Hi, I'd like you to start on a slim robot vacuum that can also wipe hard floors. We sell online to people in flats with pets, about 50,000 a year. In this trade the returns come from hair wound round the works and from robots that get stuck or arrive broken. So it has to get under a bed with 100 mm of room, and turn round on the spot between chair legs 400 mm apart. With the wiping gear off it should cross a 10 mm door sill. It must not fall down stairs, it should touch furniture gently, and a 6 kg cat will ride on it.

Keep it under 2.5 kg. It should drive at 0.25 m/s or more and run 1.4 hours on a charge at an average draw of 19 W. I want at least 500 Pa of suction, room for 0.25 litres of dirt and 0.15 litres of water, and emptying without tools. With the dirt container out, a 12 mm test finger must not reach the fan. It goes out by courier in its own box, and the packing will hold shocks to 40 g. It must use our existing dock: infrared beacon, two sprung contacts 69 mm apart and 50 mm in from the robot's front edge, 19 V. The same supply also has a 5.5 x 2.1 plug for charging without the dock. Our remote control starts and stops it.

We're a normal small-appliance maker: tool room, moulding presses, welding and assembly lines in house. Outside we have suppliers for springs, castings, turned and pressed metal, extrusions, rubber, foam and textiles, sheet and wire work, circuit boards, motors, batteries and printed film.

# The design

Axes: x to the robot's left, y rearward, z up from the floor. Sizes are in mm.

**1. What the brief means in numbers**
- Energy: 19 W × 1.4 h = 26.6 Wh.
- Wheel load: about 6.6 N each without the tank (an estimate, to be weighed). The cat adds 59 N. If it stands over one wheel, that wheel sees up to 66 N.
- Parcel: at 40 g the 195 g battery pushes with 77 N.

**2. A round body, with the axle behind its centre**
- The body is 330 across. The axle lies 12 behind the centre, so the front sweeps a circle of radius 166 + 12 = 178, or 356 across.
- A square front reaches corners better. Its corners would lie √(165² + 178²) = 243 from the axle and need a 486 gap.
- The mop's rear edge is 182.5 from the centre but only 171 from the axle, so the overhanging tank costs no turning room.
- The top is at 78, the lid's grip at 85 and the infrared receiver's cap at 86.8. A laser turret 20 high would reach 98 and leave 2 under the bed. The robot steers by wheel counts, infrared and bumper instead.

**3. Dirt in a straight line to the rear**
- Air enters a 62 × 11 mouth, lifts a rubber flap, drops its dirt in the bin, passes mesh and pleated filter, and reaches the fan. It leaves by 16 rear slots with about 800 mm² against the mouth's 682.
- A roller brush would lift more from carpet, but it winds up hair. An open mouth with a soft scraper has nothing to wind on. Weaker carpet cleaning is the price.
- The fan stands behind the bin. Scroll and motor are 59 long; beside a bin of this length they would cut its mean width from about 150 to 91, and the dirt room from about 0.4 to 0.23 litres. A longer bin would displace the lid's latch.
- The impeller is 42 across, because the scroll just fits between floor and deck (56). At 18,000 rpm its rim runs at 40 m/s, and ½ρu² gives about 940 Pa before losses.
- A cross in the fan's neck leaves openings that pass a 9.4 ball at most.

**4. Wheels that follow the floor**
- Fixed wheels lose grip when the caster or belly rides up. Each wheel hangs on an arm that swings 15° and drops the tyre by 13.
- The motor sits on the arm's pivot axis. It only turns in place, needs no sweep room, and its lead moves by less than 4.
- Gearing is 3 × 3 × 3 × 32/12 = 72:1. At 6,200 rpm and a 62 tyre this gives 0.28 m/s.
- Torque is 4 mN·m × 72 × 0.66 = 0.19 N·m. Mop and rolling drag of about 4 N needs 4 × 0.031 / 2 = 0.06 N·m a wheel. A current limit holds the peak at 0.4 N·m; the last gear's teeth then carry 0.4 / 0.0128 = 31 N, about 22 MPa.
- The spring pulls 13.3 N at a lever of 21.9, which presses the tyre down with 13.3 × 21.9 / 52.8 = 5.5 N. That is less than the wheel's share, so the body rides on the upper stop and the mouth keeps its height.
- A rib under the top shell stands 0.1 above each wheel cap, close to the axle. The weight of a cat over the wheel goes from there into the arm and bypasses the cap's screws.

**5. Edges, sills and furniture**
- Two side brushes of radius 75 sweep 334 wide and throw dirt inward. Each turns at 5,900 / 42 = 140 rpm.
- Four infrared sensors look down. The front pair sees an edge about 23 before the caster's roller gets there, but only 5 before it just after reversing, when the roller still points forward; the robot must then start slowly.
- The caster sits between the dock's contacts. Its fork has a 40° leading ramp, and the mouth and V-shaped plate are ramped too.
- The front half of the rim is a bumper with 4 travel and a rubber strip. Two sprung levers work optical gates, so a side hit is told from a head-on one.

**6. Battery, board and leads**
- Four 18650 cells hold 14.4 × 2.2 = 31.7 Wh. They lie flat ahead of the axle, which keeps the caster down with a full tank. The main board lies above them.
- Each downward and each bumper-window sensor has its own plug-in lead. Forks carry the leads past the wheels, and slack is left at arms and bumper. There are no hoses.

**7. Emptying and wiping**
- A pull of about 5 N on the lid's raised grip frees it from its latch, springs lift it to 60°, and the bin comes out by a folding handle. A push latch would open under a cat that steps on the lid's rear, as under a hand; here the lid only bears on the latch's cheeks.
- The tank is a crescent behind the body with about 0.17 litres (roughly 500 mm² × 315, and 0.01 in the channel to the wicks). Felt wicks feed the cloth, so no pump is needed. Magnets and pegs hold it, and it pulls off for sills.

**8. Making it at 50,000 a year**
- Shells, bin, tank, fan and wheel caps: moulded ABS. The volume pays for steel moulds. Walls are mostly about 2, with draft and rounded inside corners.
- Swing arms, their covers and the battery door: PA6 with 30% glass, for steady gear centres and for a door that holds the pack in a fall.
- Gears: acetal running on nylon, moulded with their hubs or shafts.
- Tyres: TPE moulded over the hubs. Mouth: TPE.
- Lid face, trim ring and window: die-cut polycarbonate. Gaskets, flap, wicks and cloths: die-cut.
- Charging pads: stamped brass, nickel plated. Caster stem: cold-headed steel.
- Bought: motors, battery, switches, latch, filter, screws, pins, magnets and sintered axle bushes.

**9. Assembly and service**
1. Build wheel drives, brush drives, fan, bumper, bin and tank separately.
2. Fit pads, rocker switch, charging socket, caster and downward sensors to the chassis.
3. Screw in the brush drives. Lay in the wheel arms, screw down their caps, then hook on the springs through the caps' slots.
4. Fit fan, main board, levers and bumper, and plug in the leads.
5. Put latch, bin and lid into the top shell, and close it with six screws from below.
6. Plug in the battery and close its door. Add mouth, V plate, brushes and tank.

Battery, mouth and brushes come off from below without opening the shell.

**10. Check against the brief**
- Under 100 high: met, 86.8.
- 400 gap: met, 356; the brush tufts reach further but bend.
- Under 2.5 kg: 2.2 estimated, to be weighed.
- 0.25 m/s: met, 0.28 at the motor's rated speed.
- 1.4 h at 19 W: met on capacity, 26.6 of 31.7 Wh, until the pack has lost 16%. The draw itself is to be measured.
- 500 Pa: to be tested.
- Dirt 0.25 litres: to be tested. The bin holds about 0.4 gross, but only about 0.18 lies below the flap, and dirt heaped higher may hinder it; if so, the chimney under the flap must rise by about 9. Water 0.15 litres: met, about 0.17.
- No tools for emptying: met.
- Test finger: met, 9.4 against 12, and its narrower tip ends short of the impeller, 17 in.
- Dock and plug: contacts and plug met; pads 69 apart and 50 from the front, with a 5.5 x 2.1 socket; the board's charger takes 19 V. Homing on the beacon is to be tested.
- Remote control: received through the clear lens on top of the bumper; range to be tested.
- 10 mm sill, mop off: to be tested. Torque suffices (6.6 N × 22.8 = 0.15 N·m of 0.19), but a wheel that climbs by itself needs a grip of about 1.1, more than tyres mostly find. The 1.6 deep tread blocks must catch the edge, or be made deeper.
- Stairs, getting stuck, gentle contact and hair: to be tested. Stopping from 0.28 m/s within the bumper's 4 takes 0.28² / 0.008 = 9.8 m/s², more than the tyres can brake, so the wall sensors must slow the robot first. The caster is clipped from inside; a stem that pulls out would let hair be cleared from its roller.
- Cat: strength to be tested. On the lid's rear it only presses the lid down, and the latch, which opens on a pull, stays shut. With the tank off it tips the robot back, though: 59 N × 0.066 = 3.9 N·m behind the axle against at most 22 N × 0.126 = 2.8. A rear skid must be added.
- 40 g parcel: to be tested. The battery door is the weak spot. Ears 2 thick would reach 57 MPa, and 114 when the pack lands suddenly, against ABS's 40 or so. The door is therefore of the swing arms' glass-filled nylon, which stands about 100 MPa even when moist, and its ears are 3 thick: 114 × (2/3)² = 51. They run 5 into the plate, which is 2 thick; there the load has spread over some 20, and 2 × 38.5 × 15 / (20 × 2² / 6) = 87. That leaves out the notches in the sharp corners between ears and plate, which have to be rounded. The packing has to lie on the lid, which would otherwise pull at its latch with about 28 N by its own weight, and with more once the loose bin strikes it from below.

design.py (build123d, millimetres) builds the pieces and their assembly, and ends with product, the parts list, where each made piece names the folder of its shop programs. Its other words: bodies: what moves as one, the first standing still; joins: how the copies of a body hold; joints: a tree, each at 0 in the pose drawn; after: joints that move first; stops: copies that meet at the end of a range; couples: gears, screws, belts and cables; followers: pushed along until they touch; rolls: how it runs on the floor; springs: their two ends; cables: drawn only; order: each copy with the way it comes from, and how far; show: about six seconds of the product at work; along: threaded on before the wire is fixed; limbs: a latch, tab or flap that bends as part of its piece; yearly: how many are made in a year; spec: the ratings, loads, sizes and flows of such a product; drives: what moves each axis. Part 1 of 3:

FILE: design.py
"""Slim robot vacuum and mop. The front is toward -y, the robot's left is +x."""

import math
from functools import cache

from build123d import *


# ---- Body
BODY_R, TOP, SEAM = 165, 78, 26
WALL, DRAFT, LEAST_DRAFT = 2, 0.7, 0.55
SHUT = 4  # edges along which a mould's halves shut on each other lean so far
COVE, RIB_COVE = 1, 0.5  # radii of inside corners between walls, and at the roots of ribs
GATE_W, GATE_ROOM = 9, 0.7  # relief in a face that would rub on another piece's gate mark
BELLY, FLOOR, FLAT_R = 10, 12, 134
CHAMFER = [(FLAT_R, BELLY), (159, 19), (163, 22), (164, SEAM)]
NOSE_R, NOSE_TOP = 148.5, 23
SHELL_START, END_WALL_Z = 5.5, 32
PLATE_Z, PLATE_UNDER, PLATE_R = 76.5, 74.5, 145.5
TRIM_R, FACE_T = 144, 1.5
SHELL_POSTS, POST_TOP = [(152, 18), (85.5, -64), (70, 120)], 58
VENT_COLUMNS, VENT_ROWS, VENT_W, VENT_H = (-17.25, -5.75, 5.75, 17.25), (38, 44.5, 51, 57.5), 24, 2.4
JACK_ANGLE, JACK_Z, JACK_R, JACK_WALL, JACK_HOLE = 155, 38, 157.4, 2.4, 11.5  # a 5.5 x 2.1 panel socket with an M8 thread, behind the shell
CABLE_FORK = (89, 10)
SWITCH_AT, SWITCH_Z = (-94, 65), 16  # the cut-out, 13.5 x 8.7, takes a KCD11 rocker switch
SIDES = (1, -1)

# ---- Deck and lid
DECK_Z, DECK_R, DECK_Y, DECK_FRONT, DECK_EAR = 70, 104, 5, -82, 70
LID_GAP, LID_FRONT, LID_BORDER, LID_OPEN = 2.4, -78.7, 7, 60
HINGE_X, HINGE_Y, HINGE_Z, NECK_W, NECK_R, NECK_T, NECK_STOP = 54, -92, 72, 13, 22.5, 4, 2.2
LID_CRANK, LID_HOOK, LID_HOOK_D, LID_HOOK_Z = 10, (64, -42), 4.5, 60.2
LATCH_Y, STRIKER_Z = 78, 66
GRIP_Y, GRIP_W, GRIP_T, GRIP_TOP = 103.9, 28, 2.8, 85  # the rib by which the lid is pulled open; it stays below the receiver's cap

# ---- Bumper
BUMPER_TRAVEL, BUMPER_IN, LIP_R, LIP_Z = 4, 162.4, 152.4, 19
BROW_R, BROW_Z, BUFFER_X = 142, PLATE_UNDER - 0.8, 24
BULGE_X, BULGE = (24.5, 44), 2
BAND_ANGLE, WINDOW_Z, WINDOW_R, WINDOW_T, STRIP_Z, STRIP_R = 80, (36, 57.5), 163.7, 1, (61, 68.5), 163.5
LIP_POSTS, LIP_POST_R, SENSOR_Z, SMALL_BOARD_T = (-70, -35, 0, 35, 70), 157.3, 45, 1.2
GUIDE_AT, GUIDE_Z, GUIDE_T, REST_Y = (54, -125), 24.2, 2.4, -14
RECEIVER_Y, RECEIVER_Z, RECEIVER_TOP = -153.5, 77.5, 85
LEVER_AT, LEVER_Z, LEVER_ANGLE, LEVER_TIP, LEVER_STRUT = (16, -127), 54.5, 18, 6, 2.2
LEVER_SEAT, FLAG_AT, GATE_X = (20.8, -108), (22, -92), 18.5

# ---- Gears: teeth of pinion and wheel, modules, and the layers of a train
PINION, WHEEL, FINAL, BRUSH_TEETH = 12, 36, 32, 56
FINE, COARSE, SHIFT = 0.5, 0.8, 0.3
STAGE = FINE * (PINION + WHEEL) / 2
GEAR_W, PINION_W, LAYER, PIN_D = 3, 3.8, 3.5, 2
PIN_SEAT = PIN_D - 0.03

# ---- Wheel modules
WHEEL_D, TYRE_W, TRACK, RIM_D, TREADS = 62, 17, 256, 53, 24
PIVOT_Y, PIVOT_Z, ARM_X, ARM_DROP = -41, 40, 97.5, 15
ARM_L = 3 * STAGE + COARSE * (PINION + FINAL) / 2
ARM_SLOPE = math.degrees(math.asin((PIVOT_Z - WHEEL_D / 2) / ARM_L))
ARM_R, ARM_DEPTH, AXLE_D, AXLE_END, AXLE_FLATS = 16.5, 18.8, 8, 7.7, 6
ARM_SCREWS = [(18, 12.8), (18, -12.8), (40, 12.8), (40, -12.8)]
HORN, PEG_U, PEG_D, PEG_PLAY = (-3, 21.7), 30, 5, 0.8
HOOK_X, HOOK_Y, HOOK_D, HOOK_GAP = 108, 36.5, 2.6, 7  # each loop of the spring lies round a steel screw, between its head and its boss
STOP_AT = (114.4, 8)  # where the arm bears on its cap, and the cap on the shell
PEG_V = (PEG_U * math.sin(math.radians(ARM_SLOPE)) - PEG_D / 2 - PEG_PLAY) / math.cos(math.radians(ARM_SLOPE))
WELL_X, WELL_Y, CAP_TOP = (96.6, 119.2, 139.2), (-59, -33, 47), 67.6
CAP_SCREWS, CAP_EAR = [(108, -66), (115, 54)], 3
MOTOR_HOLES, MOTOR_L, MOTOR_TAGS = 17, 31, 9  # face and can of a 370 motor
HUB_SEAT = TRACK / 2 - ARM_X
DROP_SWITCH_X = 89.8  # its pocket takes a 12.8 x 5.8 microswitch

# ---- Side brushes
BRUSH_AT, BRUSH_R, BRUSH_Z, BRUSH_ARM = (92, -90), 75, 9.5, 22
HUB_R, TUFT_D, TUFT_DIP = 12.1, 3, 14  # straight, a tuft would end 6 below the floor
DISH_R, DISH_Z = 38, 17.5
BOX_TURN, BOX_Z, BOX_TOP = 10, 22.5, 38
BOX_MOTOR = FINE * (PINION + BRUSH_TEETH) / 2
BOX_EARS, EAR_HOLE, EAR_PLAY = [(-21, 0), (33, 16.5), (33, -16.5)], 5.15, 0.6
BRUSH_POSE = {1: 17, -1: 36}

# ---- Underside
CASTER_Y, SOCKET_D, SOCKET_Z, ROLLER_D, ROLLER_W, TRAIL = -123, 42, 27, 17, 18, 9
FORK_Z, FORK_FLAT_R, FORK_SLOPE = 5, 17, 40  # the fork's underside is flat round the roller and slopes up ahead of it
PAD_AT, PAD_W, PAD_L, PAD_T, PAD_TAB, PAD_FOLD = (34.5, -116), 16, 19, 0.4, 6, 3
CLIFF_ANGLES, CLIFF_R, CLIFF_Z, CLIFF_EAR, CLIFF_EYE, CLIFF_CUP = (14, 69.5), 141.5, 28, 14.5, 5.3, 13.5
BAY_W, BAY_L, BAY_Y, BAY_Z = 76, 69, -65.5, 31.5  # for a flat pack of four 18650 cells
DOOR_SCREW, DOOR_BACK, DOOR_EAR_TOP = (62, -71), -26, 13
INLET_Y, INLET_W, INLET_L, INLET_RIM = -12, 68, 17, 3
THROAT, LIP_FOOT = (INLET_W - 2 * INLET_RIM, INLET_L - 2 * INLET_RIM), 10.4
SKID_Z, SKID_SCREW, STUDS = 6.8, (59, -25), [(-34, 2), (0, 2), (34, 2)]
RAMP_H, RAMP_ANGLE, SCRAPER_T, SCRAPER_Z = 2.2, 35, 1.2, 2.5

# ---- Bin and fan
BIN_CORNERS, BIN_Z, BIN_TOP, BIN_WALL = [(72, -22, 8), (78, 24, 60), (61, 64, 10)], 66, 71, 1.8
HANDLE_R, HANDLE_Y, HANDLE_Z, HANDLE_HOLE, KNUCKLE_R, HANDLE_GAP = 36, 31, 68, 29, 3, 0.3
CHIMNEY_Z, FILTER_W, FILTER_Y, FILTER_T, SIEVE_T = 38, 96, 41.4, 10, 2.5
FILTER_BORDER, FILTER_FOAM_T, FILTER_SEAT, SEAT_W = 5, 5, 55, 4
BIN_RIM, RIM_Z, FOAM_T = 0.9, 58.5, 5
BIN_GATE = (0, 24)
BIN_MID, COVER_AXIS, HINGE_PITCH, HINGE_R, LUG_W, CHEEK_W, COVER_OPEN = 17, (79.5, BIN_Z - 1), 40, 2.5, 3.5, 2.5, 216
COVER_HINGES = [BIN_MID + end * HINGE_PITCH / 2 for end in SIDES]
CATCH_X, CATCH_W, CATCH_Z, CATCH_T, CATCH_END, BARB, BARB_W, CATCH_OPEN = -77.4, 36, 53, 1.5, 45, 0.8, 10, 4
FAN_Y, FAN_Z, SCROLL_DEPTH, FAN_NECK, FAN_FOAM_T = 104, 38, 19, 16.5, 4
IMPELLER_D, EYE_D, BLADES, BLADE_W, VOLUTE, TONGUE = 42, 21, 7, 8, (22.5, 22.8, 23.7, 26.5, 27.6), 9
NECK_WINDOW = (17.5, FAN_Z + 18, 14)
SCROLL_SCREWS, FAN_FEET, FOOT_Z = [(-22, 21), (-23.5, -18.5), (22, -18)], (39, 98), 30

# ---- Tank and mop
TANK_R, TANK_W, TANK_FRONT, TANK_Z, TANK_TOP = 180, 142, 84, 5, 30
TONGUE_W, TONGUE_Y, CLOTH_T = 80, 19, 3
TAPE_L, TAPE_W, TAPE_T, TAPE_AT, TAPE_R, TAPE_ANGLES = 60, 10, 1.6, (36, 26.5), 155, (-38, 0, 38)
MAGNET_AT, PEG_AT, PEG_LEAD = (85, 92), (55, 100), 1.5
FILL_R, FILL_ANGLE, FILL_W, FILL_L, FILL_Z, VENT_D, PLUG_TAB = 171, 133, 6, 14, TANK_TOP + 2, 1.3, 19
WICKS, WICK_D = [(-50, 44), (0, 44), (50, 44)], 8

# ---- Main board: size, screws and the place of each socket on the robot
BOARD_W, BOARD_L, BOARD_Y, BOARD_Z, BOARD_T = 100, 72, -66, 39, 1.6
BOARD_SCREW_X, BOARD_SCREW_Y = 45, (-97, -35)
SOCKETS = {
    "front cliff": (32.5, -98), "brush": (46, -88), "pad": (46, -79), "side cliff": (46, -66.5), "wheel": (46, -54), "drop": (46, -43.5),
    "battery": (-40.8, BAY_Y), "fan": (32, -34), "jack": (-16, -34), "switch": (-30, -34),
    "wall 1": (-9, -92.5), "wall 2": (-9, -98), "wall 3": (0, -98), "wall 4": (9, -98), "wall 5": (9, -92.5), "receiver": (0, -92.5),
}
NICHE, NICHE_W, NICHE_L, SOCKET_TOP, ENCODER_PLUG = (-42.5, BAY_Y), 13, 46, BOARD_Z + BOARD_T + 6, 14


# ---- Sketches
def polar(r, angle):
    return r * math.cos(math.radians(angle)), r * math.sin(math.radians(angle))


def run_of(height, lean=SHUT):
    return height * math.tan(math.radians(lean))


def both(*points):
    """The points and their mirror images on the right side."""
    return [(side * p[0], *p[1:]) for side in SIDES for p in points]


def disc(d, *at):
    with BuildSketch() as s:
        with Locations(*(at or [(0, 0)])):
            Circle(d / 2)
    return s.sketch


def block(w, h, *at, r=0):
    with BuildSketch() as s:
        with Locations(*(at or [(0, 0)])):
            RectangleRounded(w, h, r) if r else Rectangle(w, h)
    return s.sketch


def span(x0, x1, y0, y1, r=0):
    return block(abs(x1 - x0), abs(y1 - y0), ((x0 + x1) / 2, (y0 + y1) / 2), r=r)


def outline(*corners):
    """A polygon; a third number rounds that corner."""
    with BuildSketch() as s:
        Polygon(*[c[:2] for c in corners], align=None)
        for x, y, r in (c for c in corners if len(c) == 3):
            fillet(s.vertices().sort_by_distance((x, y, 0))[0], r)
    return s.sketch


def symmetric(*corners):
    return outline(*corners, *[(-c[0], *c[1:]) for c in corners[::-1]])


def bar(a, b, width):
    with BuildSketch() as s:
        with Locations(Location(((a[0] + b[0]) / 2, (a[1] + b[1]) / 2), math.degrees(math.atan2(b[1] - a[1], b[0] - a[0])))):
            SlotCenterToCenter(math.dist(a, b), width)
    return s.sketch


def grown(sketch, by):
    with BuildSketch() as s:
        add(sketch)
        offset(amount=by, kind=Kind.INTERSECTION)
    return s.sketch


def blended(sketch, r):
    """The sketch with all its corners rounded."""
    with BuildSketch() as s:
        add(sketch)
        fillet([v for v in s.vertices() if is_corner(s.edges(), v)], r)
    return s.sketch


def is_corner(edges, vertex):
    a, b = (e % t for e in edges for t in (0, 1) if (e @ t - Vector(vertex)).length < 0.001)
    return abs(a.dot(b)) < 0.99


def paired(sketch):
    return sketch + sketch.mirror(Plane.YZ)


def flatted(d, across):
    return disc(d) & block(2 * d, across)


@cache
def teeth(module, count, shift, phase=0.0):
    """Involute teeth, 20 degrees, each thinned by 0.1 module for backlash."""
    pitch, press = module * count / 2, math.radians(20)
    base, tip, root = pitch * math.cos(press), pitch + module * (1 + shift), pitch - module * (1.25 - shift)
    involute = lambda a: math.tan(a) - a
    half = lambda r: math.degrees(module * (math.pi / 2 + 2 * shift * math.tan(press) - 0.1) / (2 * pitch) + involute(press) - involute(math.acos(min(base / r, 1))))
    start, edges = max(base, root), []
    radii = (start, (start + tip) / 2, tip)
    for k in range(count):
        at, following = (k + phase) * 360 / count, (k + 1 + phase) * 360 / count
        up, down = [polar(r, at - half(r)) for r in radii], [polar(r, at + half(r)) for r in radii[::-1]]
        gap = [down[-1], *([polar(root, at + half(start)), polar(root, following - half(start))] if root < start else []), polar(start, following - half(start))]
        edges += [Edge.make_three_point_arc(*up), Edge.make_line(up[-1], down[0]), Edge.make_three_point_arc(*down), *(Edge.make_line(a, b) for a, b in zip(gap, gap[1:]))]
    return Face(Wire(edges))


# ---- Features
def prism(sketch, z0, z1, draft=DRAFT, on=Plane.XY):
    """The sketch at z0, drawn to z1 and narrowing by the draft on the way."""
    way, solids = Vector(0, 0, math.copysign(1, z1 - z0)), []
    for face in sketch.faces():
        solid = Solid.extrude(face.moved(Pos(0, 0, z0)), way * abs(z1 - z0))
        if draft:
            solid = solid.draft([f for f in solid.faces() if abs(f.normal_at().Z) < 0.5], Plane((0, 0, z0), z_dir=way), draft)
        solids.append(solid.moved(on.location))
    return solids


def pad(sketch, z0, z1, draft=DRAFT, on=Plane.XY):
    add(prism(sketch, z0, z1, draft, on))


def pocket(sketch, z0, z1, draft=DRAFT, on=Plane.XY):
    add(prism(sketch, z0, z1, draft, on), mode=Mode.SUBTRACT)


def coved(sketch, z0, z1, r=COVE, draft=DRAFT):
    """A prism whose edges at z1 are rounded."""
    return [s.fillet(r, level(s.edges(), z1)) for s in prism(sketch, z0, z1, draft)]


def level(edges, z):
    """The edges that lie at that height."""
    return edges.filter_by(lambda e: all(abs((e @ t).Z - z) < 0.01 for t in (0, 0.3, 0.7, 1)))


def inside_corners(part):
    """The edges at which two faces meet in a sharp hollow corner."""
    normals, found = {}, ShapeList()
    for face in part.faces():
        for edge in face.edges():
            normal = face.normal_at(edge @ 0.5)
            if edge in normals and normal.cross(edge % 0.5).dot(normals[edge]) > 0.5:
                found.append(edge)
            normals[edge] = normal
    return found


def upright_corners(part, longer):
    return inside_corners(part).filter_by(lambda e: e.length > longer and abs((e % 0.5).Z) > 0.9)


def holes(d, z0, z1, *at, on=Plane.XY):
    pocket(disc(d, *at), z0, z1, 0, on)


def cored(d, z0, z1, *at):
    """Holes on tapered core pins; d is at the mouth, z0."""
    pocket(disc(d, *at), z0, z1, LEAST_DRAFT)


def lathe(*section, arc=360, start=0):
    """A body of revolution about z, from corners (r, z)."""
    return Solid.revolve(outline(*section).face().moved(Plane.XZ.location), arc, Axis.Z).rotate(Axis.Z, start)


def turned(*section, at=((0, 0),), mode=Mode.ADD, **part):
    add([lathe(*section, **part).moved(Pos(*p)) for p in at], mode=mode)


def ahead(r, angle, z=0):
    """A place on the rim, counted from the front toward the left; its -y points outward."""
    return Rot(0, 0, angle) * Pos(0, -r, z)


def swung(u, v, drop=0):
    """Where a point of the swing arm lies in y and z."""
    y, z = polar(math.hypot(u, v), math.degrees(math.atan2(v, u)) - ARM_SLOPE - drop)
    return PIVOT_Y + y, PIVOT_Z + z


def box_place(side):
    return Pos(side * BRUSH_AT[0], BRUSH_AT[1]) * Rot(0, 0, 180 + BOX_TURN if side > 0 else -BOX_TURN)


def xy(place):
    return place.position.X, place.position.Y


CLIFFS = [ahead(CLIFF_R, side * a) * Rot(0, 0, 180 * (side > 0)) for side in SIDES for a in CLIFF_ANGLES]
BOX_BOSSES = [xy(box_place(side) * Pos(*ear)) for side in SIDES for ear in BOX_EARS]
BOARD_SCREWS = both(*[(BOARD_SCREW_X, y) for y in BOARD_SCREW_Y])
LIP_SCREWS = [xy(ahead(LIP_POST_R, a)) for a in LIP_POSTS]
PEG_LOW, HORN_PIN = swung(PEG_U, PEG_V, ARM_DROP), swung(*HORN)
HOOK_Z = HORN_PIN[1] - HOOK_GAP / 2
DROP_SWITCH_Z = PEG_LOW[1] - PEG_D / 2 - 7.4
JACK_PLANE = Plane((0, 0, JACK_Z), x_dir=(0, 0, 1), z_dir=(*polar(1, JACK_ANGLE), 0))
TAPES = [*[Pos(*at) for at in both(TAPE_AT)], *[ahead(-TAPE_R, a) for a in TAPE_ANGLES]]
FILLER = ahead(FILL_R, FILL_ANGLE + 90)
PAD_SLOTS = both(*[(PAD_AT[0], PAD_AT[1] + end * (PAD_L / 2 + 1.5 * PAD_T)) for end in SIDES])


# ---- Chassis and what closes it from below
def well_plan(more=0.0):
    (x0, x1, x2), (y0, y1, y2) = WELL_X, WELL_Y
    return outline((x0 - more, y0 - more, 2 + more), (x1 + more, y0 - more, 2 + more), (x1 + more, y1 - more), (x2 + more, y1 - more, 2 + more), (x2 + more, y2 + more, 2 + more), (x0 - more, y2 + more, 2 + more))


def door_plan(more=0.0):
    front, ear = BAY_Y - BAY_L / 2 + 0.2, DOOR_SCREW
    plate = symmetric((52 + more, front - more, 3), (52 + more, DOOR_BACK + more, 12))
    return plate + bar((-ear[0], ear[1]), ear, 10 + 2 * more)


def door_ears(more=0.0):
    """The thicker ears of the door, which run on into its plate."""
    return paired(bar((52, DOOR_SCREW[1]), DOOR_SCREW, 10 + 2 * more))


def bay_plan(more=0.0):
    return block(BAY_W + 2 * more, BAY_L + 2 * more, (0, BAY_Y), r=2 + more) + block(NICHE_W + 2 * more, NICHE_L + 2 * more, NICHE, r=1.5 + more)


def cliff_frames(more=0.0):
    return block(21.4 + more, 8.8 + more, *CLIFFS, r=1)


def bulges(r, more=0.0):
    """Where the front rim steps out round the two front cliff sensors, and the bumper's lip steps back."""
    x0, x1 = BULGE_X[0] - more, BULGE_X[1] + more
    return disc(2 * (r + BULGE)) & paired(span(x0, x1, -170, -120))


ROOT = BELLY + 0.5  # where walls and bosses start, inside the floor
FLOOR_LINE = [(158.2, 20.9), (FLAT_R - 0.4, FLOOR, 10), (0, FLOOR)]


def rooted(walls, r=COVE, ground=None, taller=8):
    """Walls and bosses with rounded roots and corners, on a ground that lies just inside the floor."""
    rim, knee = (Vector(corner[:2]) for corner in FLOOR_LINE[:2])
    far = knee + (rim - knee) * 1.1
    ground = ground or Pos(0, 0, -0.02) * lathe((0, ROOT - 0.2), (far.X, ROOT - 0.2), (far.X, far.Y), *FLOOR_LINE[1:])
    part = ground.fuse(*walls)
    return part.fillet(r, inside_corners(part).filter_by(lambda e: ground.distance_to(e @ 0.5) < 0.001) + upright_corners(part, taller))


def wheel_wells():
    """Walls round the wheels, with spring posts, cap bosses, pivot saddles, stop slots, switch pockets and the webs of the cable forks."""
    with BuildPart() as p:
        pad(well_plan(2.4) - well_plan(), ROOT, PIVOT_Z)
        pad(disc(6.4, (HOOK_X, HOOK_Y)), ROOT, HOOK_Z, LEAST_DRAFT)
        pad(span(HOOK_X - 1.8, HOOK_X + 1.8, HOOK_Y, WELL_Y[2] + 1), ROOT, PIVOT_Z, LEAST_DRAFT)
        pad(span(HOOK_X - 1.4, HOOK_X + 1.4, HOOK_Y, WELL_Y[2] - 0.4), PIVOT_Z, HOOK_Z - 1, LEAST_DRAFT)
        cored(2.2, HOOK_Z, HOOK_Z - 16, (HOOK_X, HOOK_Y))
        for (x, y), wall in zip(CAP_SCREWS, (WELL_Y[0] - 1, WELL_Y[2] + 1)):
            pad(disc(6, (x, y)) + span(x - 1.2, x + 1.2, y, wall), ROOT, PIVOT_Z)
        cored(2.2, PIVOT_Z, PIVOT_Z - 16, *CAP_SCREWS)
        pad(span(DROP_SWITCH_X - 4.7, WELL_X[0] - 1, PEG_LOW[0] - 8.2, PEG_LOW[0] + 8.2), ROOT, DROP_SWITCH_Z + 4)
        pad(span(CABLE_FORK[0] - 5, WELL_X[0] - 1, CABLE_FORK[1] - 1.3, CABLE_FORK[1] + 1.3), ROOT, PIVOT_Z - 0.5)
        pocket(block(6, 13, (DROP_SWITCH_X, PEG_LOW[0])), DROP_SWITCH_Z + 5, DROP_SWITCH_Z, 0)
        add(coved(block(4.8, 11, (DROP_SWITCH_X, PEG_LOW[0]), r=1.2), DROP_SWITCH_Z, FLOOR + 0.1), mode=Mode.SUBTRACT)
        add(saddles(), mode=Mode.SUBTRACT)
        pocket(span(WELL_X[0] - 3.5, WELL_X[0] + 1, PEG_LOW[0] - 3.2, PEG_LOW[0] + 4.8), PIVOT_Z + 1, PEG_LOW[1] - PEG_D / 2)
        mirror(about=Plane.YZ)
    return rooted(p.solids(), taller=24)


def battery_bay():
    """The bay's hood, the door's ledge and bosses, and the posts of the main board."""
    with BuildPart() as p:
        add(rooted(prism(door_plan(2.2) + disc(12.4, *both(DOOR_SCREW)), ROOT, FLOOR + WALL)))
        hood, ledge = coved(bay_plan(WALL), ROOT + 1, BAY_Z + WALL, 2.5), prism(block(130, 90, (0, BAY_Y)), ROOT, FLOOR + WALL - 0.02, 0)[0]
        add(rooted(hood, ground=ledge) & prism(door_plan(2.1), ROOT, BOARD_Z, 0)[0])
        add(rooted(prism(disc(6.4, *BOARD_SCREWS), ROOT + 1, BOARD_Z), ground=ledge) & prism(door_plan(2.1), ROOT, BOARD_Z, 0)[0])
        pad(door_ears(1.7), ROOT, 15.3)
        pad(disc(12.4, *both(DOOR_SCREW)), ROOT, 16.2)
        pad(disc(5.6, *both(DOOR_SCREW)), 16, 23)
        pad(block(5, 2, *[(math.copysign(41, x), y) for x, y in BOARD_SCREWS]), ROOT, BAY_Z)
        cored(2.2, BOARD_Z, BOARD_Z - 16, *BOARD_SCREWS)
    return p.part


def caster_socket():
    """The socket's hood, with the posts and spring seats of the bumper levers on its roof."""
    roof, seat = SOCKET_Z + 1, LEVER_SEAT[1]
    with BuildPart() as p:
        add(rooted(prism(disc(SOCKET_D + 4, (0, CASTER_Y)), ROOT, SOCKET_Z + WALL)))
        pad(disc(8, (0, CASTER_Y)), roof, 35)
        pad(disc(8, *both(LEVER_AT)), roof, LEVER_Z - 2.5)
        fillet(level(inside_corners(p.part), SOCKET_Z + WALL), COVE)
        pad(disc(5.5, *both(LEVER_AT)), LEVER_Z - 2.5, LEVER_Z + 2.7, LEAST_DRAFT)
        cored(2.2, LEVER_Z + 3, LEVER_Z - 8, *both(LEVER_AT))
        pad(block(2.4, 8, (0, seat)) + block(8, 2, (0, seat - 3.6), (0, seat + 3.6)), roof, LEVER_Z + 3, LEAST_DRAFT)
        pad(block(8, 2, (0, seat)), roof, LEVER_Z - 2.6, LEAST_DRAFT)
        fillet(upright_corners(p.part, 20), RIB_COVE)
    return p.part


def chassis_bosses():
    """Bumper guides, cliff sensor sockets, and bosses for brush drives, skid, fan, shell, switch and tank."""
    with BuildPart() as p:
        pad(block(23.6, 11.2, *CLIFFS, r=2), ROOT, CLIFF_Z)
        pad(disc(7.4, *BOX_BOSSES), ROOT, BOX_Z)
        pad(disc(6.4, *both(FAN_FEET)), ROOT, FOOT_Z)
        pad(disc(11, *both(*SHELL_POSTS)), ROOT, POST_TOP)
        pad(disc(8, *both(GUIDE_AT)), ROOT, GUIDE_Z)
        pad(block(20, 25, SWITCH_AT, r=3), ROOT, SWITCH_Z + WALL)
        pad(disc(13.6, *both(MAGNET_AT)), ROOT, 14.6)
        pad(disc(9.6, *both(PEG_AT)), ROOT, 16)
        add(rooted(p.solids()), mode=Mode.REPLACE)
        pad(disc(5.5, *both(GUIDE_AT)), GUIDE_Z, GUIDE_Z + GUIDE_T + 0.3, 0)
        pad(block(3, 2, *[c * Pos(12, 0) for c in CLIFFS]), ROOT, CLIFF_Z - 1)
        pad(disc(4.8, *[c * Pos(CLIFF_EAR, 0) for c in CLIFFS]), ROOT, CLIFF_Z + 1.2)
        pad(disc(5, *BOX_BOSSES), BOX_Z, BOX_Z + WALL - 0.05, 0)
        pad(disc(5, *both(SKID_SCREW)), ROOT, 16)
    return p.part


def floor_ribs():
    return rooted(prism(paired(span(45, 46.4, 72, 146) + span(45, 135, 80, 81.4)), ROOT, 18), RIB_COVE)


def wiring_posts():
    """The slotted bracket of the charging socket, and forks that carry the leads past the wheels."""
    at = Rot(0, 0, JACK_ANGLE) * Pos(JACK_R - JACK_WALL / 2, 0)
    with BuildPart() as p:
        add(rooted(prism(block(JACK_WALL + 0.5, 22, at) + block(7, 2, *[at * Pos(-3.5, 10 * end) for end in SIDES]), ROOT, JACK_Z - 8)))
        pad(block(JACK_WALL, 16, at), JACK_Z - 8, JACK_Z + 5, 0)
        pocket(bar((0, 0), (10, 0), 8.1), JACK_R - 4, JACK_R + 1, 0, JACK_PLANE)
        pad(block(8.6, 1.85, *both(CABLE_FORK)), PIVOT_Z - 0.5, 58)
        pocket(block(3, 4, *both(CABLE_FORK)), 58, 49)
    return p.part


def underside_pockets():
    """All that is sunk into the underside or passes through it."""
    low = BELLY - 0.1
    with BuildPart() as p:
        pad(door_plan(0.2) + block(GATE_W, 2 * GATE_ROOM, (0, DOOR_BACK)), low, FLOOR, 0)
        pad(door_ears(0.2), FLOOR, DOOR_EAR_TOP, 0)
        pad(disc(8.6, *both(DOOR_SCREW)), FLOOR, 14.2, 0)
        pad(disc(2.2, *both(DOOR_SCREW)), 14, 21.6, LEAST_DRAFT)
        # the pack is plugged in before it goes into the bay: its socket hangs from the board, with room for a finger at each end, and the niche takes its lead
        add(coved(bay_plan(), low, BAY_Z))
        pad(block(NICHE_W, NICHE_L - 6, SOCKETS["battery"], r=1), BAY_Z - 1, BAY_Z + 3, 0)
        add(coved(disc(SOCKET_D, (0, CASTER_Y)), low, SOCKET_Z))
        pocket(disc(8, (0, CASTER_Y)), SOCKET_Z, SOCKET_Z - 1, 0)
        pad(disc(4.3, (0, CASTER_Y)), SOCKET_Z - 2, 36, LEAST_DRAFT)
        pad(disc(4.4, *both(LEVER_AT)), SOCKET_Z - 1, LEVER_Z - 10)
        pad(block(16, 21, SWITCH_AT, r=1), low, SWITCH_Z)
        pad(block(8.7, 13.5, SWITCH_AT), SWITCH_Z - 1, SWITCH_Z + 3, 0)
        pad(block(9.4, 7.6, *[c * Pos(end * CLIFF_EYE, 0) for c in CLIFFS for end in SIDES], r=1), CLIFF_Z, low)
        pad(cliff_frames(), low, CLIFF_Z - CLIFF_CUP)
        pad(block(PAD_W + 4, PAD_L + 6, *both(PAD_AT), r=1.5) - block(PAD_W + 2, PAD_L + 4, *both(PAD_AT), r=0.5), low, BELLY + 0.4, 0)
        pad(paired(outline((97, -21), (118, -21), (118, -25), (138.5, -25), (138.5, 45), (117, 45), (117, 32), (97, 32))), 18, low)
        pad(block(INLET_W, INLET_L, (0, INLET_Y), r=4) + block(PAD_TAB + 0.6, 1.2, *PAD_SLOTS), low, FLOOR + 0.1, 0)
        pad(paired(bar((78.5, -40), (87, -51), 1.2)), low, BELLY + 0.5, 0)
        pad(disc(10.1, *both(MAGNET_AT)), low, BELLY + 3, 0)
        turned((0, low), (3.3 + PEG_LEAD, low), (3.2, BELLY + PEG_LEAD), (3.12, 17), (0, 17), at=both(PEG_AT))
    return p.part


def pilot_holes():
    with BuildPart() as p:
        pad(disc(7.4, *both(*SHELL_POSTS)), BELLY - 0.1, POST_TOP - WALL)
        for d, z0, z1, at in (
            (3.2, POST_TOP - 3, POST_TOP + 1, both(*SHELL_POSTS)), (12.4, DISH_Z - 1, BOX_Z, both(BRUSH_AT)),
            (2.2, GUIDE_Z + 3, 13, both(GUIDE_AT)), (2.2, FOOT_Z, 14, both(FAN_FEET)),
            (2.2, BOX_Z + 3, 18.5, BOX_BOSSES[::3]), (2.2, BOX_Z + 3, 12.6, BOX_BOSSES[1::3] + BOX_BOSSES[2::3]),
            (1.85, CLIFF_Z + 2, 17, [c * Pos(CLIFF_EAR, 0) for c in CLIFFS]), (1.85, BELLY - 1, 17, both(SKID_SCREW)),
        ):
            pad(disc(d, *at), z0, z1, LEAST_DRAFT)
    return p.part


def bumper_step():
    """The room for the bumper, below and above the top of the front rim; from there up the end walls lean back."""
    below = prism(span(-175, 175, -175, SHELL_START + 0.25) - disc(2 * NOSE_R - 0.5) - bulges(NOSE_R - 0.25), BELLY - 1, NOSE_TOP)
    return below + prism(Pos(0, 0, -NOSE_TOP) * below[0].faces().sort_by(Axis.Z)[-1], NOSE_TOP, END_WALL_Z + 1, -SHUT)


def make_chassis():
    with BuildPart() as p:
        turned((0, BELLY), *CHAMFER, (162.8, SEAM), (162.7, 29), (161.1, 29), (161, 23, COVE), *FLOOR_LINE)
        turned((0, ROOT), (DISH_R + 0.5, ROOT), (DISH_R + 0.5, FLOOR - 0.1), (22.5, DISH_Z + WALL), (0, DISH_Z + WALL), at=both(BRUSH_AT))
        # front rim, and the walls that close the step behind the bumper's ends
        add(rooted(prism((disc(2 * NOSE_R + 2) + bulges(NOSE_R + 1, 1) - disc(2 * NOSE_R - 4.2)) & span(-170, 170, -170, SHELL_START + 1), ROOT, NOSE_TOP)))
        # four pads on the rim carry the bumper's arms
        pad((disc(2 * NOSE_R + 2) - disc(2 * NOSE_R - 3.8)) & paired(span(GUIDE_AT[0] - 4, GUIDE_AT[0] + 4, -170, 0) + span(0, 170, REST_Y - 2, REST_Y + 6)), NOSE_TOP, GUIDE_Z, 0)
        pad(paired(span(NOSE_R - 2.2, 162, SHELL_START - 1, SHELL_START + 2.2)), ROOT, END_WALL_Z)
        for walls in (wheel_wells(), battery_bay(), caster_socket(), chassis_bosses(), wiring_posts(), floor_ribs()):
            add(walls)
        # the outside: chamfer, the step that clears the bumper, and the brushes' dishes
        turned(*CHAMFER, (170, SEAM), (170, BELLY - 1), (FLAT_R, BELLY - 1), mode=Mode.SUBTRACT)
        add(bumper_step(), mode=Mode.SUBTRACT)
        turned((0, BELLY - 1), (DISH_R, BELLY - 1), (DISH_R, BELLY), (22, DISH_Z), (0, DISH_Z), at=both(BRUSH_AT), mode=Mode.SUBTRACT)
        add([underside_pockets(), pilot_holes()], mode=Mode.SUBTRACT)
        # relief under the bin's gate mark
        pocket(disc(GATE_W + 2, BIN_GATE), FLOOR, FLOOR - GATE_ROOM, 55)
    return p.part


def make_battery_door():
    with BuildPart() as p:
        pad(door_plan(), BELLY, FLOOR, 0)
        pad(door_ears(), FLOOR, DOOR_EAR_TOP, 0)
        pad(disc(8.2, *both(DOOR_SCREW)), FLOOR, 14.2, 0)
        holes(5.4, BELLY, 12.4, *both(DOOR_SCREW))
        holes(2.9, BELLY, 15, *both(DOOR_SCREW))
    return p.part


def inlet_flange(more=0.0):
    return span(-38 - more, 38 + more, -9 - more, 5.5 + more, r=3)


def inlet_funnel():
    return prism(block(*THROAT, (0, INLET_Y), r=2), LIP_FOOT, FLOOR + 0.4, -40)


RAMP_L = RAMP_H / math.tan(math.radians(RAMP_ANGLE))


def make_inlet():
    """Soft mouth, ramped at the front: a thin blade scrapes low and folds back on a sill, a lip that the suction presses home seals under the bin, three studs hold it in the skid."""
    with BuildPart() as p:
        mouth = block(INLET_W, INLET_L, (0, INLET_Y), r=4)
        pad(mouth, BELLY, LIP_FOOT, 0)
        pad(block(THROAT[0] + 2.2, THROAT[1] + 2.2, (0, INLET_Y), r=3.1), LIP_FOOT, FLOOR + 0.4, -40)
        pad(mouth, BELLY, SKID_Z)
        front, back = INLET_Y - INLET_L / 2, INLET_Y + INLET_L / 2
        pocket(outline((front, SKID_Z), (front + RAMP_L, SKID_Z), (front, SKID_Z + RAMP_H)), -INLET_W, INLET_W, 0, Plane.YZ)
        pad(block(THROAT[0], SCRAPER_T, (0, back - INLET_RIM / 2)), SKID_Z, SCRAPER_Z, 2)
        pad(inlet_flange(), BELLY, BELLY - 1.5, 0)
        pad(disc(4, *STUDS), BELLY - 1.5, SKID_Z - 0.2, 0)
        pocket(block(*THROAT, (0, INLET_Y), r=2), LIP_FOOT, 2, -DRAFT)
        add(inlet_funnel(), mode=Mode.SUBTRACT)
    return p.part


def make_skid():
    """V-shaped plate that gathers dirt toward the inlet; its leading edges are ramps."""
    tip, knee, root = (77, -39), (60, -39), (41, INLET_Y)
    with BuildPart() as p:
        pad(symmetric((44, 9, 6), (*tip, 1), (*knee, 3), (*root, 1)), BELLY, SKID_Z, 5)
        pocket(symmetric(root, knee, (tip[0] + 5, tip[1]), (tip[0] + 5, -60)), SKID_Z + RAMP_H, SKID_Z - 0.1, RAMP_ANGLE - 90)
        pocket(block(INLET_W + 0.2, INLET_L + 0.2, (0, INLET_Y), r=4), SKID_Z - 1, BELLY, 1)
        pocket(inlet_flange(0.2), BELLY, BELLY - 1.5, 0)
        holes(4, SKID_Z, BELLY, *STUDS)
        holes(4.6, SKID_Z, SKID_Z + 1.9, *both(SKID_SCREW))
        holes(2.4, SKID_Z, BELLY, *both(SKID_SCREW))
    return p.part


def charging_pad(folded):
    """Tabs rise through the floor; folded, they lie on it."""
    t, y, rise = PAD_T, PAD_L / 2 + 2 * PAD_T, FLOOR - BELLY
    if folded:
        tab = outline((PAD_L / 2 - 1, -t), (y, -t, 2 * t), (y, rise + t, 2 * t), (y - 2 * t - PAD_FOLD, rise + t), (y - 2 * t - PAD_FOLD, rise), (y - t, rise, t), (y - t, 0, t), (PAD_L / 2 - 1, 0))
    else:
        top = rise - t + 1.5 * t * math.pi / 2 + PAD_FOLD
        tab = outline((PAD_L / 2 - 1, -t), (y, -t, 2 * t), (y, top), (y - t, top), (y - t, 0, t), (PAD_L / 2 - 1, 0))
    with BuildPart() as p:
        pad(block(PAD_W, PAD_L - 1, r=1), 0, -t, 0)
        pad(paired(tab), -PAD_TAB / 2, PAD_TAB / 2, 0, Plane.YZ)
    return p.part


def make_charging_pad():
    return charging_pad(True)


def make_cliff_lens():
    """Two cups on one flange; a web of the chassis between them keeps the emitter's light off the receiver."""
    with BuildPart() as p:
        pad(block(22, 9.6, r=1), 0, 1.2, 0)
        pad(block(9.2, 7.4, *both((CLIFF_EYE, 0)), r=1), 0, -CLIFF_CUP)
        pocket(block(6.8, 5, *both((CLIFF_EYE, 0)), r=0.5), 1.2, -12.2)
    return p.part


def make_cliff_board():
    with BuildPart() as p:
        pad(span(-11, CLIFF_EAR + 3.2, -4.8, 4.8, r=1), 0, SMALL_BOARD_T, 0)
        holes(2.4, 0, SMALL_BOARD_T, (CLIFF_EAR, 0))
    return p.part


# ---- Caster
def fork_ramp(wall=0.0):
    """A cone about the roller, on which the fork's leading side rides up a sill."""
    foot, head = (FORK_FLAT_R + run_of(z - FORK_Z, 90 - FORK_SLOPE) - wall / math.sin(math.radians(FORK_SLOPE)) for z in (0, SOCKET_Z))
    return Pos(0, TRAIL) * lathe((0, 0), (foot, 0), (head, SOCKET_Z), (0, SOCKET_Z))


def make_caster_fork():
    with BuildPart() as p:
        turned((0, FORK_Z), (19.5, FORK_Z, 8), (19.7, 24), (0, 24))
        add(fork_ramp(), mode=Mode.INTERSECT)
        inside = lathe((0, FORK_Z + WALL), (17.5, FORK_Z + WALL, 6), (17.7, 25), (0, 25)) & fork_ramp(WALL)
        hood = prism(span(-ROLLER_W / 2 - 2.5, ROLLER_W / 2 + 2.5, -3, 25, r=3), 4, 20)
        add(inside.cut(*hood), mode=Mode.SUBTRACT)
        pad(disc(8.8), 6, 25)
        fillet(level(inside_corners(p.part), 20) + upright_corners(p.part, 10), COVE)
        add(coved(span(-ROLLER_W / 2 - 0.4, ROLLER_W / 2 + 0.4, TRAIL - ROLLER_D / 2 - 1.2, 26, r=1.5), 4, ROLLER_D + 1), mode=Mode.SUBTRACT)
        holes(3.94, 19, 25)
        holes(PIN_SEAT, -20, 20, (TRAIL, ROLLER_D / 2), on=Plane.YZ)
    return p.part


def make_caster_roller():
    with BuildPart() as p:
        with BuildSketch(Plane.XZ):
            with BuildLine():
                crown = ThreePointArc((6.5, -ROLLER_W / 2), (ROLLER_D / 2, 0), (6.5, ROLLER_W / 2))
                Polyline(crown @ 1, (0, ROLLER_W / 2), (0, -ROLLER_W / 2), crown @ 0)
            make_face()
        revolve(axis=Axis.Z)
        for end in SIDES:
            pocket(disc(10.2) - disc(5), end * ROLLER_W / 2, end, 1)
            cored(PIN_D + 0.32, end * ROLLER_W / 2, 0)
    return p.part


STEM = [(0, 19.6), (1.7, 19.6), (2, 20), (2, 25), (3.5, 25), (3.5, 26), (2, 26), (2, 37.2), (1.7, 37.5), (0, 37.5)]
STEM_GROOVE = (3.2, 35.2, 35.85)


def make_caster_stem():
    with BuildPart() as p:
        turned(*STEM)
        pocket(disc(5) - disc(STEM_GROOVE[0]), *STEM_GROOVE[1:], 0)
    return p.part


# ---- Top shell and lid
def deck_plan(less=0.0, front=None):
    front = DECK_FRONT + less if front is None else front
    return (disc(2 * (DECK_R - less), (0, DECK_Y)) & span(-110, 110, front, 120)) + span(-DECK_EAR + less, DECK_EAR - less, front, -50)


def bin_plan(more=0.0):
    plan = symmetric(*BIN_CORNERS)
    return grown(plan, more) if more else plan


def receiver_notch(d):
    return bar((0, RECEIVER_Y - 10), (0, RECEIVER_Y + BUMPER_TRAVEL), d)


SHELL_INSIDE = [(BODY_R - WALL, SEAM), (162.4, 72.7, 6), (PLATE_R + 2, 75), (PLATE_R + 0.5, PLATE_UNDER), (0, PLATE_UNDER)]
STRAPS = both(*[(HINGE_X + end * (NECK_W / 2 + 1.5), HINGE_Y) for end in SIDES])


END_WALL_FOOT = END_WALL_Z + 0.4


def bumper_room():
    return prism(span(-200, 200, -200, SHELL_START + 0.6) - disc(2 * PLATE_R - 1.2), TOP, END_WALL_FOOT)


def under_plate():
    """The cone on which the inner edges of the end walls lie."""
    return lathe((0, PLATE_UNDER), (PLATE_R, PLATE_UNDER), (PLATE_R + run_of(PLATE_UNDER - SEAM), SEAM), (0, SEAM))


def under_end_walls():
    """Below the end walls the skirt's ends lean back."""
    return prism(span(-200, 200, -200, SHELL_START + 0.6 - run_of(TOP - END_WALL_FOOT, DRAFT)), END_WALL_FOOT, SEAM, -SHUT)


def neck_window():
    """The arch in the well's rear wall, for the fan's neck."""
    half, top, foot = NECK_WINDOW
    return prism(symmetric((half + run_of(top - foot), foot), (half, top, 14)), -60, -72, 0, Plane.XZ)


def neck_slots():
    return prism(block(NECK_W + 0.8, 17.6, *both((HINGE_X, -75))), HINGE_Z + NECK_STOP, DECK_Z - 3, -SHUT)


def bin_guides():
    """Eight ribs down the well: a ramp centres the bin before it meets the fan's gasket, and they hold it against that gasket's push."""
    front, waist, back = (Vector(c[:2]) for c in BIN_CORNERS)
    spots = [((44, front.Y), (1, 0)), (front + (waist - front) * 0.22, waist - front), (waist + (back - waist) * 0.62, back - waist), ((44, back.Y), (-1, 0))]
    section = outline((-0.5, 13), (0.2, 56), (2.9, 63.5), (3.6, 63.5), (3.6, 13))
    rib = prism(block(12, 2.3), 13, 64, LEAST_DRAFT)[0] & prism(section, -2, 2, 0, Plane.XZ)[0]
    ribs = [Pos(*at) * Rot(0, 0, math.degrees(math.atan2(Vector(way).Y, Vector(way).X)) - 90) * rib for at, way in spots]
    return ribs + [r.mirror(Plane.YZ) for r in ribs]


def well_bays(wall=0.0):
    """Room beside the well for the hinges and the catch of the bin's cover."""
    hinges = block(2 * (COVER_AXIS[0] + HINGE_R + 0.8 - 74 + wall), 11.6 + 2 * wall, *[(74, y) for y in COVER_HINGES])
    catch = span(CATCH_X - 5.3 - wall, -68, BIN_MID - CATCH_W / 2 - 1.2 - wall, BIN_MID + CATCH_W / 2 + 1.2 + wall)
    top = DECK_Z - bool(wall)
    return prism(hinges, top, COVER_AXIS[1] - HINGE_R - 2.5 - wall) + prism(catch, top, CATCH_END - 1.5 - wall)


def shell_pockets():
    """The sunk deck, the bin's well with a relief for the gate mark of the bin's cover, and the slots in which the lid's pins lie."""
    relief = prism(block(GATE_W, 2 * GATE_ROOM, (0, BIN_CORNERS[0][1] - 2.75)), DECK_Z, BIN_Z - 2)
    well = prism(bin_plan(2.75), DECK_Z, 14)[0].cut(*bin_guides()).fuse(*well_bays(), *relief)
    across = prism(block(140, PIN_D + 0.25, (0, HINGE_Y)), TOP, HINGE_Z - 1.1, LEAST_DRAFT)[0]
    slots = [slot & across for slot in prism(block(3.7, 6, *STRAPS), TOP, HINGE_Z - 1.1, SHUT)]
    return coved(deck_plan(1.8), TOP, DECK_Z, draft=1) + well.solids() + slots


def shell_moulding():
    with BuildPart() as p:
        turned((0, PLATE_Z), (TRIM_R + 0.3, PLATE_Z), (TRIM_R + 0.4, 77.3), (PLATE_R + 0.5, 77.3), (164.4, 74.4, 8), (BODY_R, SEAM), *SHELL_INSIDE)
        # walls close the shell behind the bumper's ends
        skin = lathe((0, END_WALL_Z), (BODY_R - 1, END_WALL_Z), (163.4, 73.6, 7), (PLATE_R, 76), (0, 76))
        add([(wall & skin) - under_plate() for wall in prism(paired(span(PLATE_R - 2, BODY_R, 4, SHELL_START + 2.6)), PLATE_Z, END_WALL_FOOT)])
        add(bumper_room() + under_end_walls(), mode=Mode.SUBTRACT)
        fillet(upright_corners(p.part, 30), RIB_COVE)
        pocket(receiver_notch(21), TOP, PLATE_UNDER - 1, 0)
        # sunk deck inside a ridge, and the well for the bin
        pad(deck_plan(), PLATE_Z - 0.5, TOP, 0)
        add(coved(deck_plan(-0.2), PLATE_Z - 0.5, DECK_Z - WALL, COVE + WALL, 1))
        pad(bin_plan(4.75), DECK_Z - 1, 14.6)
        corners = inside_corners(p.part)
        fillet(level(corners, DECK_Z - WALL) + level(corners, PLATE_UNDER).filter_by(lambda e: abs((e @ 0.5).X) < DECK_R), COVE)
        add(well_bays(1.6))
        # hinges: straps under each pin and ribs over it
        pad(block(2.5, 6, *STRAPS), PLATE_UNDER + 0.5, HINGE_Z - 3)
        pad(block(2.5, 6, *both(*[(HINGE_X + end * (NECK_W / 2 + 4), HINGE_Y) for end in SIDES])), PLATE_UNDER + 0.5, HINGE_Z + 1.1, 0)
        add(shell_pockets(), mode=Mode.SUBTRACT)
        # rounded: the corners of the bays, and the roots of the guides
        bays = inside_corners(p.part).filter_by(lambda e: 70 < abs((e @ 0.5).X) < 90 and abs((e @ 0.5).Y - BIN_MID) < 27.6)
        fillet(bays + upright_corners(p.part, 45), COVE)
        # openings for fan neck, skid bosses, latch and the lid's necks
        add(neck_window() + neck_slots(), mode=Mode.SUBTRACT)
        pocket(block(7, 8, *both(SKID_SCREW)), 14, 17, 0)
        pocket(block(8, 7, (0, LATCH_Y)), DECK_Z + 1, DECK_Z - 3, 0)
        # buffers for the bumper, posts for the lid's springs, ribs that lead a load on the top into the wheel caps, stiffening rib and screw bosses
        pad(block(2, 10, *both((BUFFER_X, 5 + BUMPER_TRAVEL - math.sqrt(BROW_R**2 - (BUFFER_X + 1) ** 2)))), PLATE_UNDER + 0.1, BROW_Z - 2.6)
        pad(disc(LID_HOOK_D, *both(LID_HOOK)), DECK_Z - 1, LID_HOOK_Z, LEAST_DRAFT)
        cored(1.8, LID_HOOK_Z, DECK_Z - WALL, *both(LID_HOOK))
        pad(paired(span(STOP_AT[0] - 0.8, STOP_AT[0] + 0.8, WELL_Y[0] + 6, WELL_Y[2] - 6)), PLATE_UNDER + 0.5, CAP_TOP + 0.1)
        pad((disc(273) - disc(270)) & span(-100, 100, -130, -60) - span(-46, 46, -140, 0), PLATE_UNDER + 0.5, 67)
        pad(disc(6.6, *both(*SHELL_POSTS)), PLATE_UNDER + 0.6, POST_TOP)
        fillet(level(inside_corners(p.part), PLATE_UNDER).filter_by(lambda e: e.length > 15), RIB_COVE)
        cored(2.35, POST_TOP, 73, *both(*SHELL_POSTS))
        # exhaust slots
        pocket(block(VENT_W, VENT_H, *[(polar(BODY_R, a)[1], z) for a in VENT_COLUMNS for z in VENT_ROWS], r=1), -BODY_R - 1, -148, 1, Plane.XZ)
    return p.part


def make_top_shell():
    with BuildPart() as p:
        add(shell_moulding())
        holes(JACK_HOLE, 158, BODY_R + 1, on=JACK_PLANE)
    return p.part


def make_trim_ring():
    with BuildPart() as p:
        pad(disc(2 * TRIM_R) - deck_plan(-0.25) - receiver_notch(23), PLATE_Z, PLATE_Z + FACE_T, 0)
    return p.part


def between_necks():
    inner = HINGE_X - NECK_W / 2 + 0.3
    return prism(span(-inner, inner, -100, -60), 50, PLATE_UNDER)


CRANK = polar(LID_CRANK, -90 - LID_OPEN / 2)
CRANK_PIN = (HINGE_Y + CRANK[0], HINGE_Z + CRANK[1])

def make_lid():
    with BuildPart() as p:
        pad(deck_plan(LID_GAP, LID_FRONT), PLATE_UNDER, TOP, 2)
        pocket(deck_plan(LID_BORDER - 0.2), TOP, PLATE_Z, 0)
        # swan necks, which stop against the shell when the lid is open, each with a crank for its spring
        leg = Rot(0, 0, -LID_OPEN) * (span(0, NECK_R, NECK_STOP - NECK_T, NECK_STOP) & disc(2 * NECK_R))
        bend = (disc(2 * NECK_R) - disc(2 * (NECK_R - NECK_T))) & outline((0, 0), polar(40, -LID_OPEN), (40, 3.5), (10, 3.5))
        neck = Pos(HINGE_Y, HINGE_Z) * (leg + bend + bar((0, 0), CRANK, 2 * NECK_STOP) + disc(5.4, CRANK))
        for side in SIDES:
            pad(neck, side * (HINGE_X - NECK_W / 2), side * (HINGE_X + NECK_W / 2), on=Plane.YZ)
        add(between_necks(), mode=Mode.SUBTRACT)
        pad(block(NECK_W + 5, 10, *both((HINGE_X, -72.5)), r=1), PLATE_UNDER + 0.5, PLATE_UNDER - 1.6, 3)
        holes(PIN_SEAT, -70, 70, (HINGE_Y, HINGE_Z), on=Plane.YZ)
        for side in SIDES:
            holes(1.75, side * (HINGE_X - 3.4), side * 70, CRANK_PIN, on=Plane.YZ)
        # grip on the rear border, beside the lid's face
        add(coved(block(GRIP_W, GRIP_T, (0, GRIP_Y), r=1), TOP - 0.5, GRIP_TOP, 0.6))
        # striker for the latch, with a head for its jaws
        pad(symmetric((1.2, PLATE_UNDER + 0.5), (1.2, 69.4), (2, 68.8), (2, 68), (0.9, STRIKER_Z)), 1.5 - LATCH_Y, -1.5 - LATCH_Y, 0, Plane.XZ)
    return p.part


def make_lid_face():
    with BuildPart() as p:
        pad(deck_plan(LID_BORDER), PLATE_Z, PLATE_Z + FACE_T, 0)
    return p.part


# ---- Bumper
BAND = dict(arc=2 * BAND_ANGLE, start=-90 - BAND_ANGLE)
FRONT_HALF = dict(arc=184, start=178)
APERTURE = (17, 7, SENSOR_Z + 3.5)


def bumper_inside(z):
    return BUMPER_IN - 0.6 * (z - SEAM) / (72.6 - SEAM)


def bumper_hollow():
    return lathe((0, BROW_Z - WALL), (151.5, BROW_Z - WALL), (152.8, 73.9), (bumper_inside(72.6), 72.6, 3), (BUMPER_IN, SEAM), (0, SEAM))


def behind_bumper():
    """The brow's ends are cut back, so that they stay clear of the shell when the bumper yaws."""
    return prism(symmetric((200, 40), (200, -0.65), (160, -0.65), (147, -2.6), (BROW_R - 4, -14)), TOP, SEAM)


def end_bevels():
    """A bevel on the inner corner of each end, which runs out upward, so that its edge crosses the wall's end aslant."""
    foot, head = (Vector(x, -0.65 + run_of(TOP - z, DRAFT), z) for x, z in ((BODY_R - 0.5, SEAM), (bumper_inside(68), 68)))
    plan = Pos(foot) * outline((0, 0), (0, 40), (-10, 40), (-10, -17))
    bevel = Solid.extrude(plan.face(), (head - foot) * 1.03)
    return [bevel, bevel.mirror(Plane.YZ)]


def make_bumper():
    with BuildPart() as p:
        turned((BROW_R, BROW_Z), (150.1, BROW_Z), (151.5, 76.3), (164.4, 74.4, 5), (BODY_R, SEAM), (BROW_R, SEAM), **FRONT_HALF)
        pad(disc(19, (0, RECEIVER_Y)), 70, RECEIVER_Z)
        add([bumper_hollow(), *behind_bumper(), *end_bevels()], mode=Mode.SUBTRACT)
        pad(disc(5.6, *LIP_SCREWS), 73.6, SENSOR_Z + SMALL_BOARD_T, LEAST_DRAFT)
        cored(2.15, SENSOR_Z, 66, *LIP_SCREWS)
        holes(15.6, RECEIVER_Z, 75.2, (0, RECEIVER_Y))
        holes(3, RECEIVER_Z, 70, (0, RECEIVER_Y + 5))
        # seats for window and rubber strip, and an aperture for each sensor pair
        end = -polar(STRIP_R, BAND_ANGLE)[0]
        reach = prism(symmetric((150, end - 0.5), (175, end + 1), (175, -180)), SEAM, TOP, 0)[0]
        for r, (z0, z1) in ((WINDOW_R, WINDOW_Z), (STRIP_R, STRIP_Z)):
            add(lathe((r, z0 - 0.1), (170, z0 - 0.5), (170, z1 + 0.5), (r, z1 + 0.1), **FRONT_HALF) & reach, mode=Mode.SUBTRACT)
        w, h, z = APERTURE
        for angle in LIP_POSTS:
            x, y = xy(ahead(163, angle))
            if abs(angle) < 45:
                cutter = prism(block(w * math.cos(math.radians(angle)), h, (x, z), r=1), -y + 10, -y - 10, 1, Plane.XZ)
            else:
                cutter = prism(block(w, h, (y, z), r=1), x + math.copysign(10, x), x - math.copysign(10, x), 1, Plane.YZ)
            add(cutter[0] - prism(disc(2 * 161.2), SEAM, TOP, 0)[0], mode=Mode.SUBTRACT)
    return p.part


def under_guide_arms():
    return prism(disc(2 * LIP_R + 0.2), LIP_Z, GUIDE_Z)[0]


def guide_arms():
    """Two arms that ride on the chassis' posts, and a short arm that carries each end, with the room under them still filled."""
    arms = bar(GUIDE_AT, (GUIDE_AT[0], -150), 12.1) + span(NOSE_R - 3.2, 160, REST_Y - 4.3, REST_Y + 4.3, r=1)
    return prism(paired(arms) & disc(2 * LIP_R + 5.8), LIP_Z + 1, GUIDE_Z + GUIDE_T, SHUT)


def make_bumper_lip():
    with BuildPart() as p:
        turned((LIP_R, LIP_Z), (163.6, LIP_Z, 3), (164.3, SEAM), (162.2, SEAM), (162.1, 28), (160.8, 28), (160.6, LIP_Z + WALL, 1), (LIP_R, LIP_Z + WALL), **FRONT_HALF)
        pocket(span(-175, 175, -0.15, 20), LIP_Z - 1, 29)
        pocket(bulges(LIP_R, 2.5), LIP_Z, LIP_Z + WALL, 0)
        pad(disc(8.8, *LIP_SCREWS), LIP_Z + 1, SENSOR_Z, LEAST_DRAFT)
        # the arms, and the slots for the posts
        x, y = GUIDE_AT
        add([arm - under_guide_arms() for arm in guide_arms()])
        pocket(paired(bar((x, y - 0.1), (x, y - BUMPER_TRAVEL - 0.5), 5.7)), GUIDE_Z - 1, GUIDE_Z + 3, 0)
        pocket(disc(5.8, *LIP_SCREWS), LIP_Z, SENSOR_Z - WALL, LEAST_DRAFT)
        holes(2.9, LIP_Z, SENSOR_Z, *LIP_SCREWS)
        holes(2, LIP_Z, LIP_Z + WALL, *[ahead(LIP_POST_R, side * 28) for side in SIDES])
    return p.part


def make_window():
    with BuildPart() as p:
        turned((WINDOW_R, WINDOW_Z[0]), (WINDOW_R + WINDOW_T, WINDOW_Z[0]), (WINDOW_R + WINDOW_T, WINDOW_Z[1]), (WINDOW_R, WINDOW_Z[1]), **BAND)
    return p.part


def make_rubber_strip():
    with BuildPart() as p:
        turned((STRIP_R, STRIP_Z[0]), (166.2, STRIP_Z[0], 1.2), (166.2, STRIP_Z[1], 1.2), (STRIP_R, STRIP_Z[1]), **BAND)
    return p.part


def make_receiver_lens():
    """A cone in the top turns the dock's beam down from any side."""
    with BuildPart() as p:
        turned((6.4, 75.4), (7.75, 75.4), (7.75, RECEIVER_Z), (9.2, RECEIVER_Z), (9, RECEIVER_TOP), (6.5, RECEIVER_TOP), (0, 81), (0, 79.4), (6.3, 83.2))
    return p.part


def make_receiver_cap():
    with BuildPart() as p:
        turned((0, RECEIVER_TOP), (9.05, RECEIVER_TOP), (9.1, RECEIVER_TOP - 1), (10.2, RECEIVER_TOP - 1), (10.1, RECEIVER_TOP + 1.8, 1), (0, RECEIVER_TOP + 1.8))
    return p.part


def make_wall_board():
    with BuildPart() as p:
        pad(span(-12, 12, -4, 9.5, r=1), 0, SMALL_BOARD_T, 0)
        holes(2.9, 0, SMALL_BOARD_T)
    return p.part


TIP_AT = xy(ahead(bumper_inside(LEVER_Z) - LEVER_TIP / 2, LEVER_ANGLE))


def make_left_lever():
    """Its tip bears on the bumper, its flag swings into an optical gate; a strut from the tip to the spring's seat keeps the spring from bending it."""
    tip, knee, seat, flag = TIP_AT, (FLAG_AT[0], -118), (FLAG_AT[0], LEVER_SEAT[1]), (FLAG_AT[0] + 1.3, FLAG_AT[1])
    arms = disc(9.5, LEVER_AT) + bar(LEVER_AT, tip, 3) + disc(LEVER_TIP, tip) + bar(LEVER_AT, knee, 2.4) + bar(knee, FLAG_AT, 2.4) + block(7.6, 2.6, flag)
    frame = (arms + bar(tip, seat, LEVER_STRUT)).face()
    plan = Face(frame.outer_wire()) - blended(Face(frame.inner_wires()[0]), COVE)
    with BuildPart() as p:
        pad(plan, LEVER_Z, LEVER_Z + 2.5, 1)
        pad(plan, LEVER_Z, LEVER_Z - 2.5, 1)
        pad(block(7, 1.6, flag), LEVER_Z - 2, 46, 1)
        pad(disc(3.4, (LEVER_SEAT[1], LEVER_Z)), FLAG_AT[0], LEVER_SEAT[0] - 3.5, 3, Plane.YZ)
        holes(5.7, LEVER_Z - 3, LEVER_Z + 3, LEVER_AT)
        holes(2.6, LEVER_Z - 3, LEVER_Z + 3, tip)
        # the node of strut and arm is cored out
        holes(2.2, LEVER_Z - 3, LEVER_Z + 3, Vector(tip) + Vector(polar(7, 135)))
    return p.part


def make_right_lever():
    return mirrored(make_left_lever())


def mirrored(piece, about=Plane.YZ):
    with BuildPart() as p:
        add(piece)
        mirror(about=about, mode=Mode.REPLACE)
    return p.part


def coil(outer, wire, length):
    with BuildPart() as p:
        pad(disc(outer) - disc(outer - 2 * wire), 0, length, 0)
    return p.part


# a tension spring's length is that between its two anchors, whose diameters lie inside its loops
LEVER_SPRING = dict(outer=4.8, wire=0.5, length=LEVER_SEAT[0] - 0.97)
LID_ANCHORS, WHEEL_ANCHORS = LID_HOOK_D - 0.1 + 2.2, 2 * HOOK_D
LID_SPRING = dict(outer=6, wire=0.7, length=LID_HOOK[1] - CRANK_PIN[0] - LID_ANCHORS / 2 + 0.04)
WHEEL_SPRING = dict(outer=6.4, wire=0.9, length=HOOK_Y - HORN_PIN[0] - WHEEL_ANCHORS / 2 + 0.04)
LID_SPRING_Y, WHEEL_SPRING_Y = LID_HOOK[1] - LID_HOOK_D / 2 + 0.07, HOOK_Y - HOOK_D / 2 + 0.02


def make_lid_spring():
    return coil(**LID_SPRING)
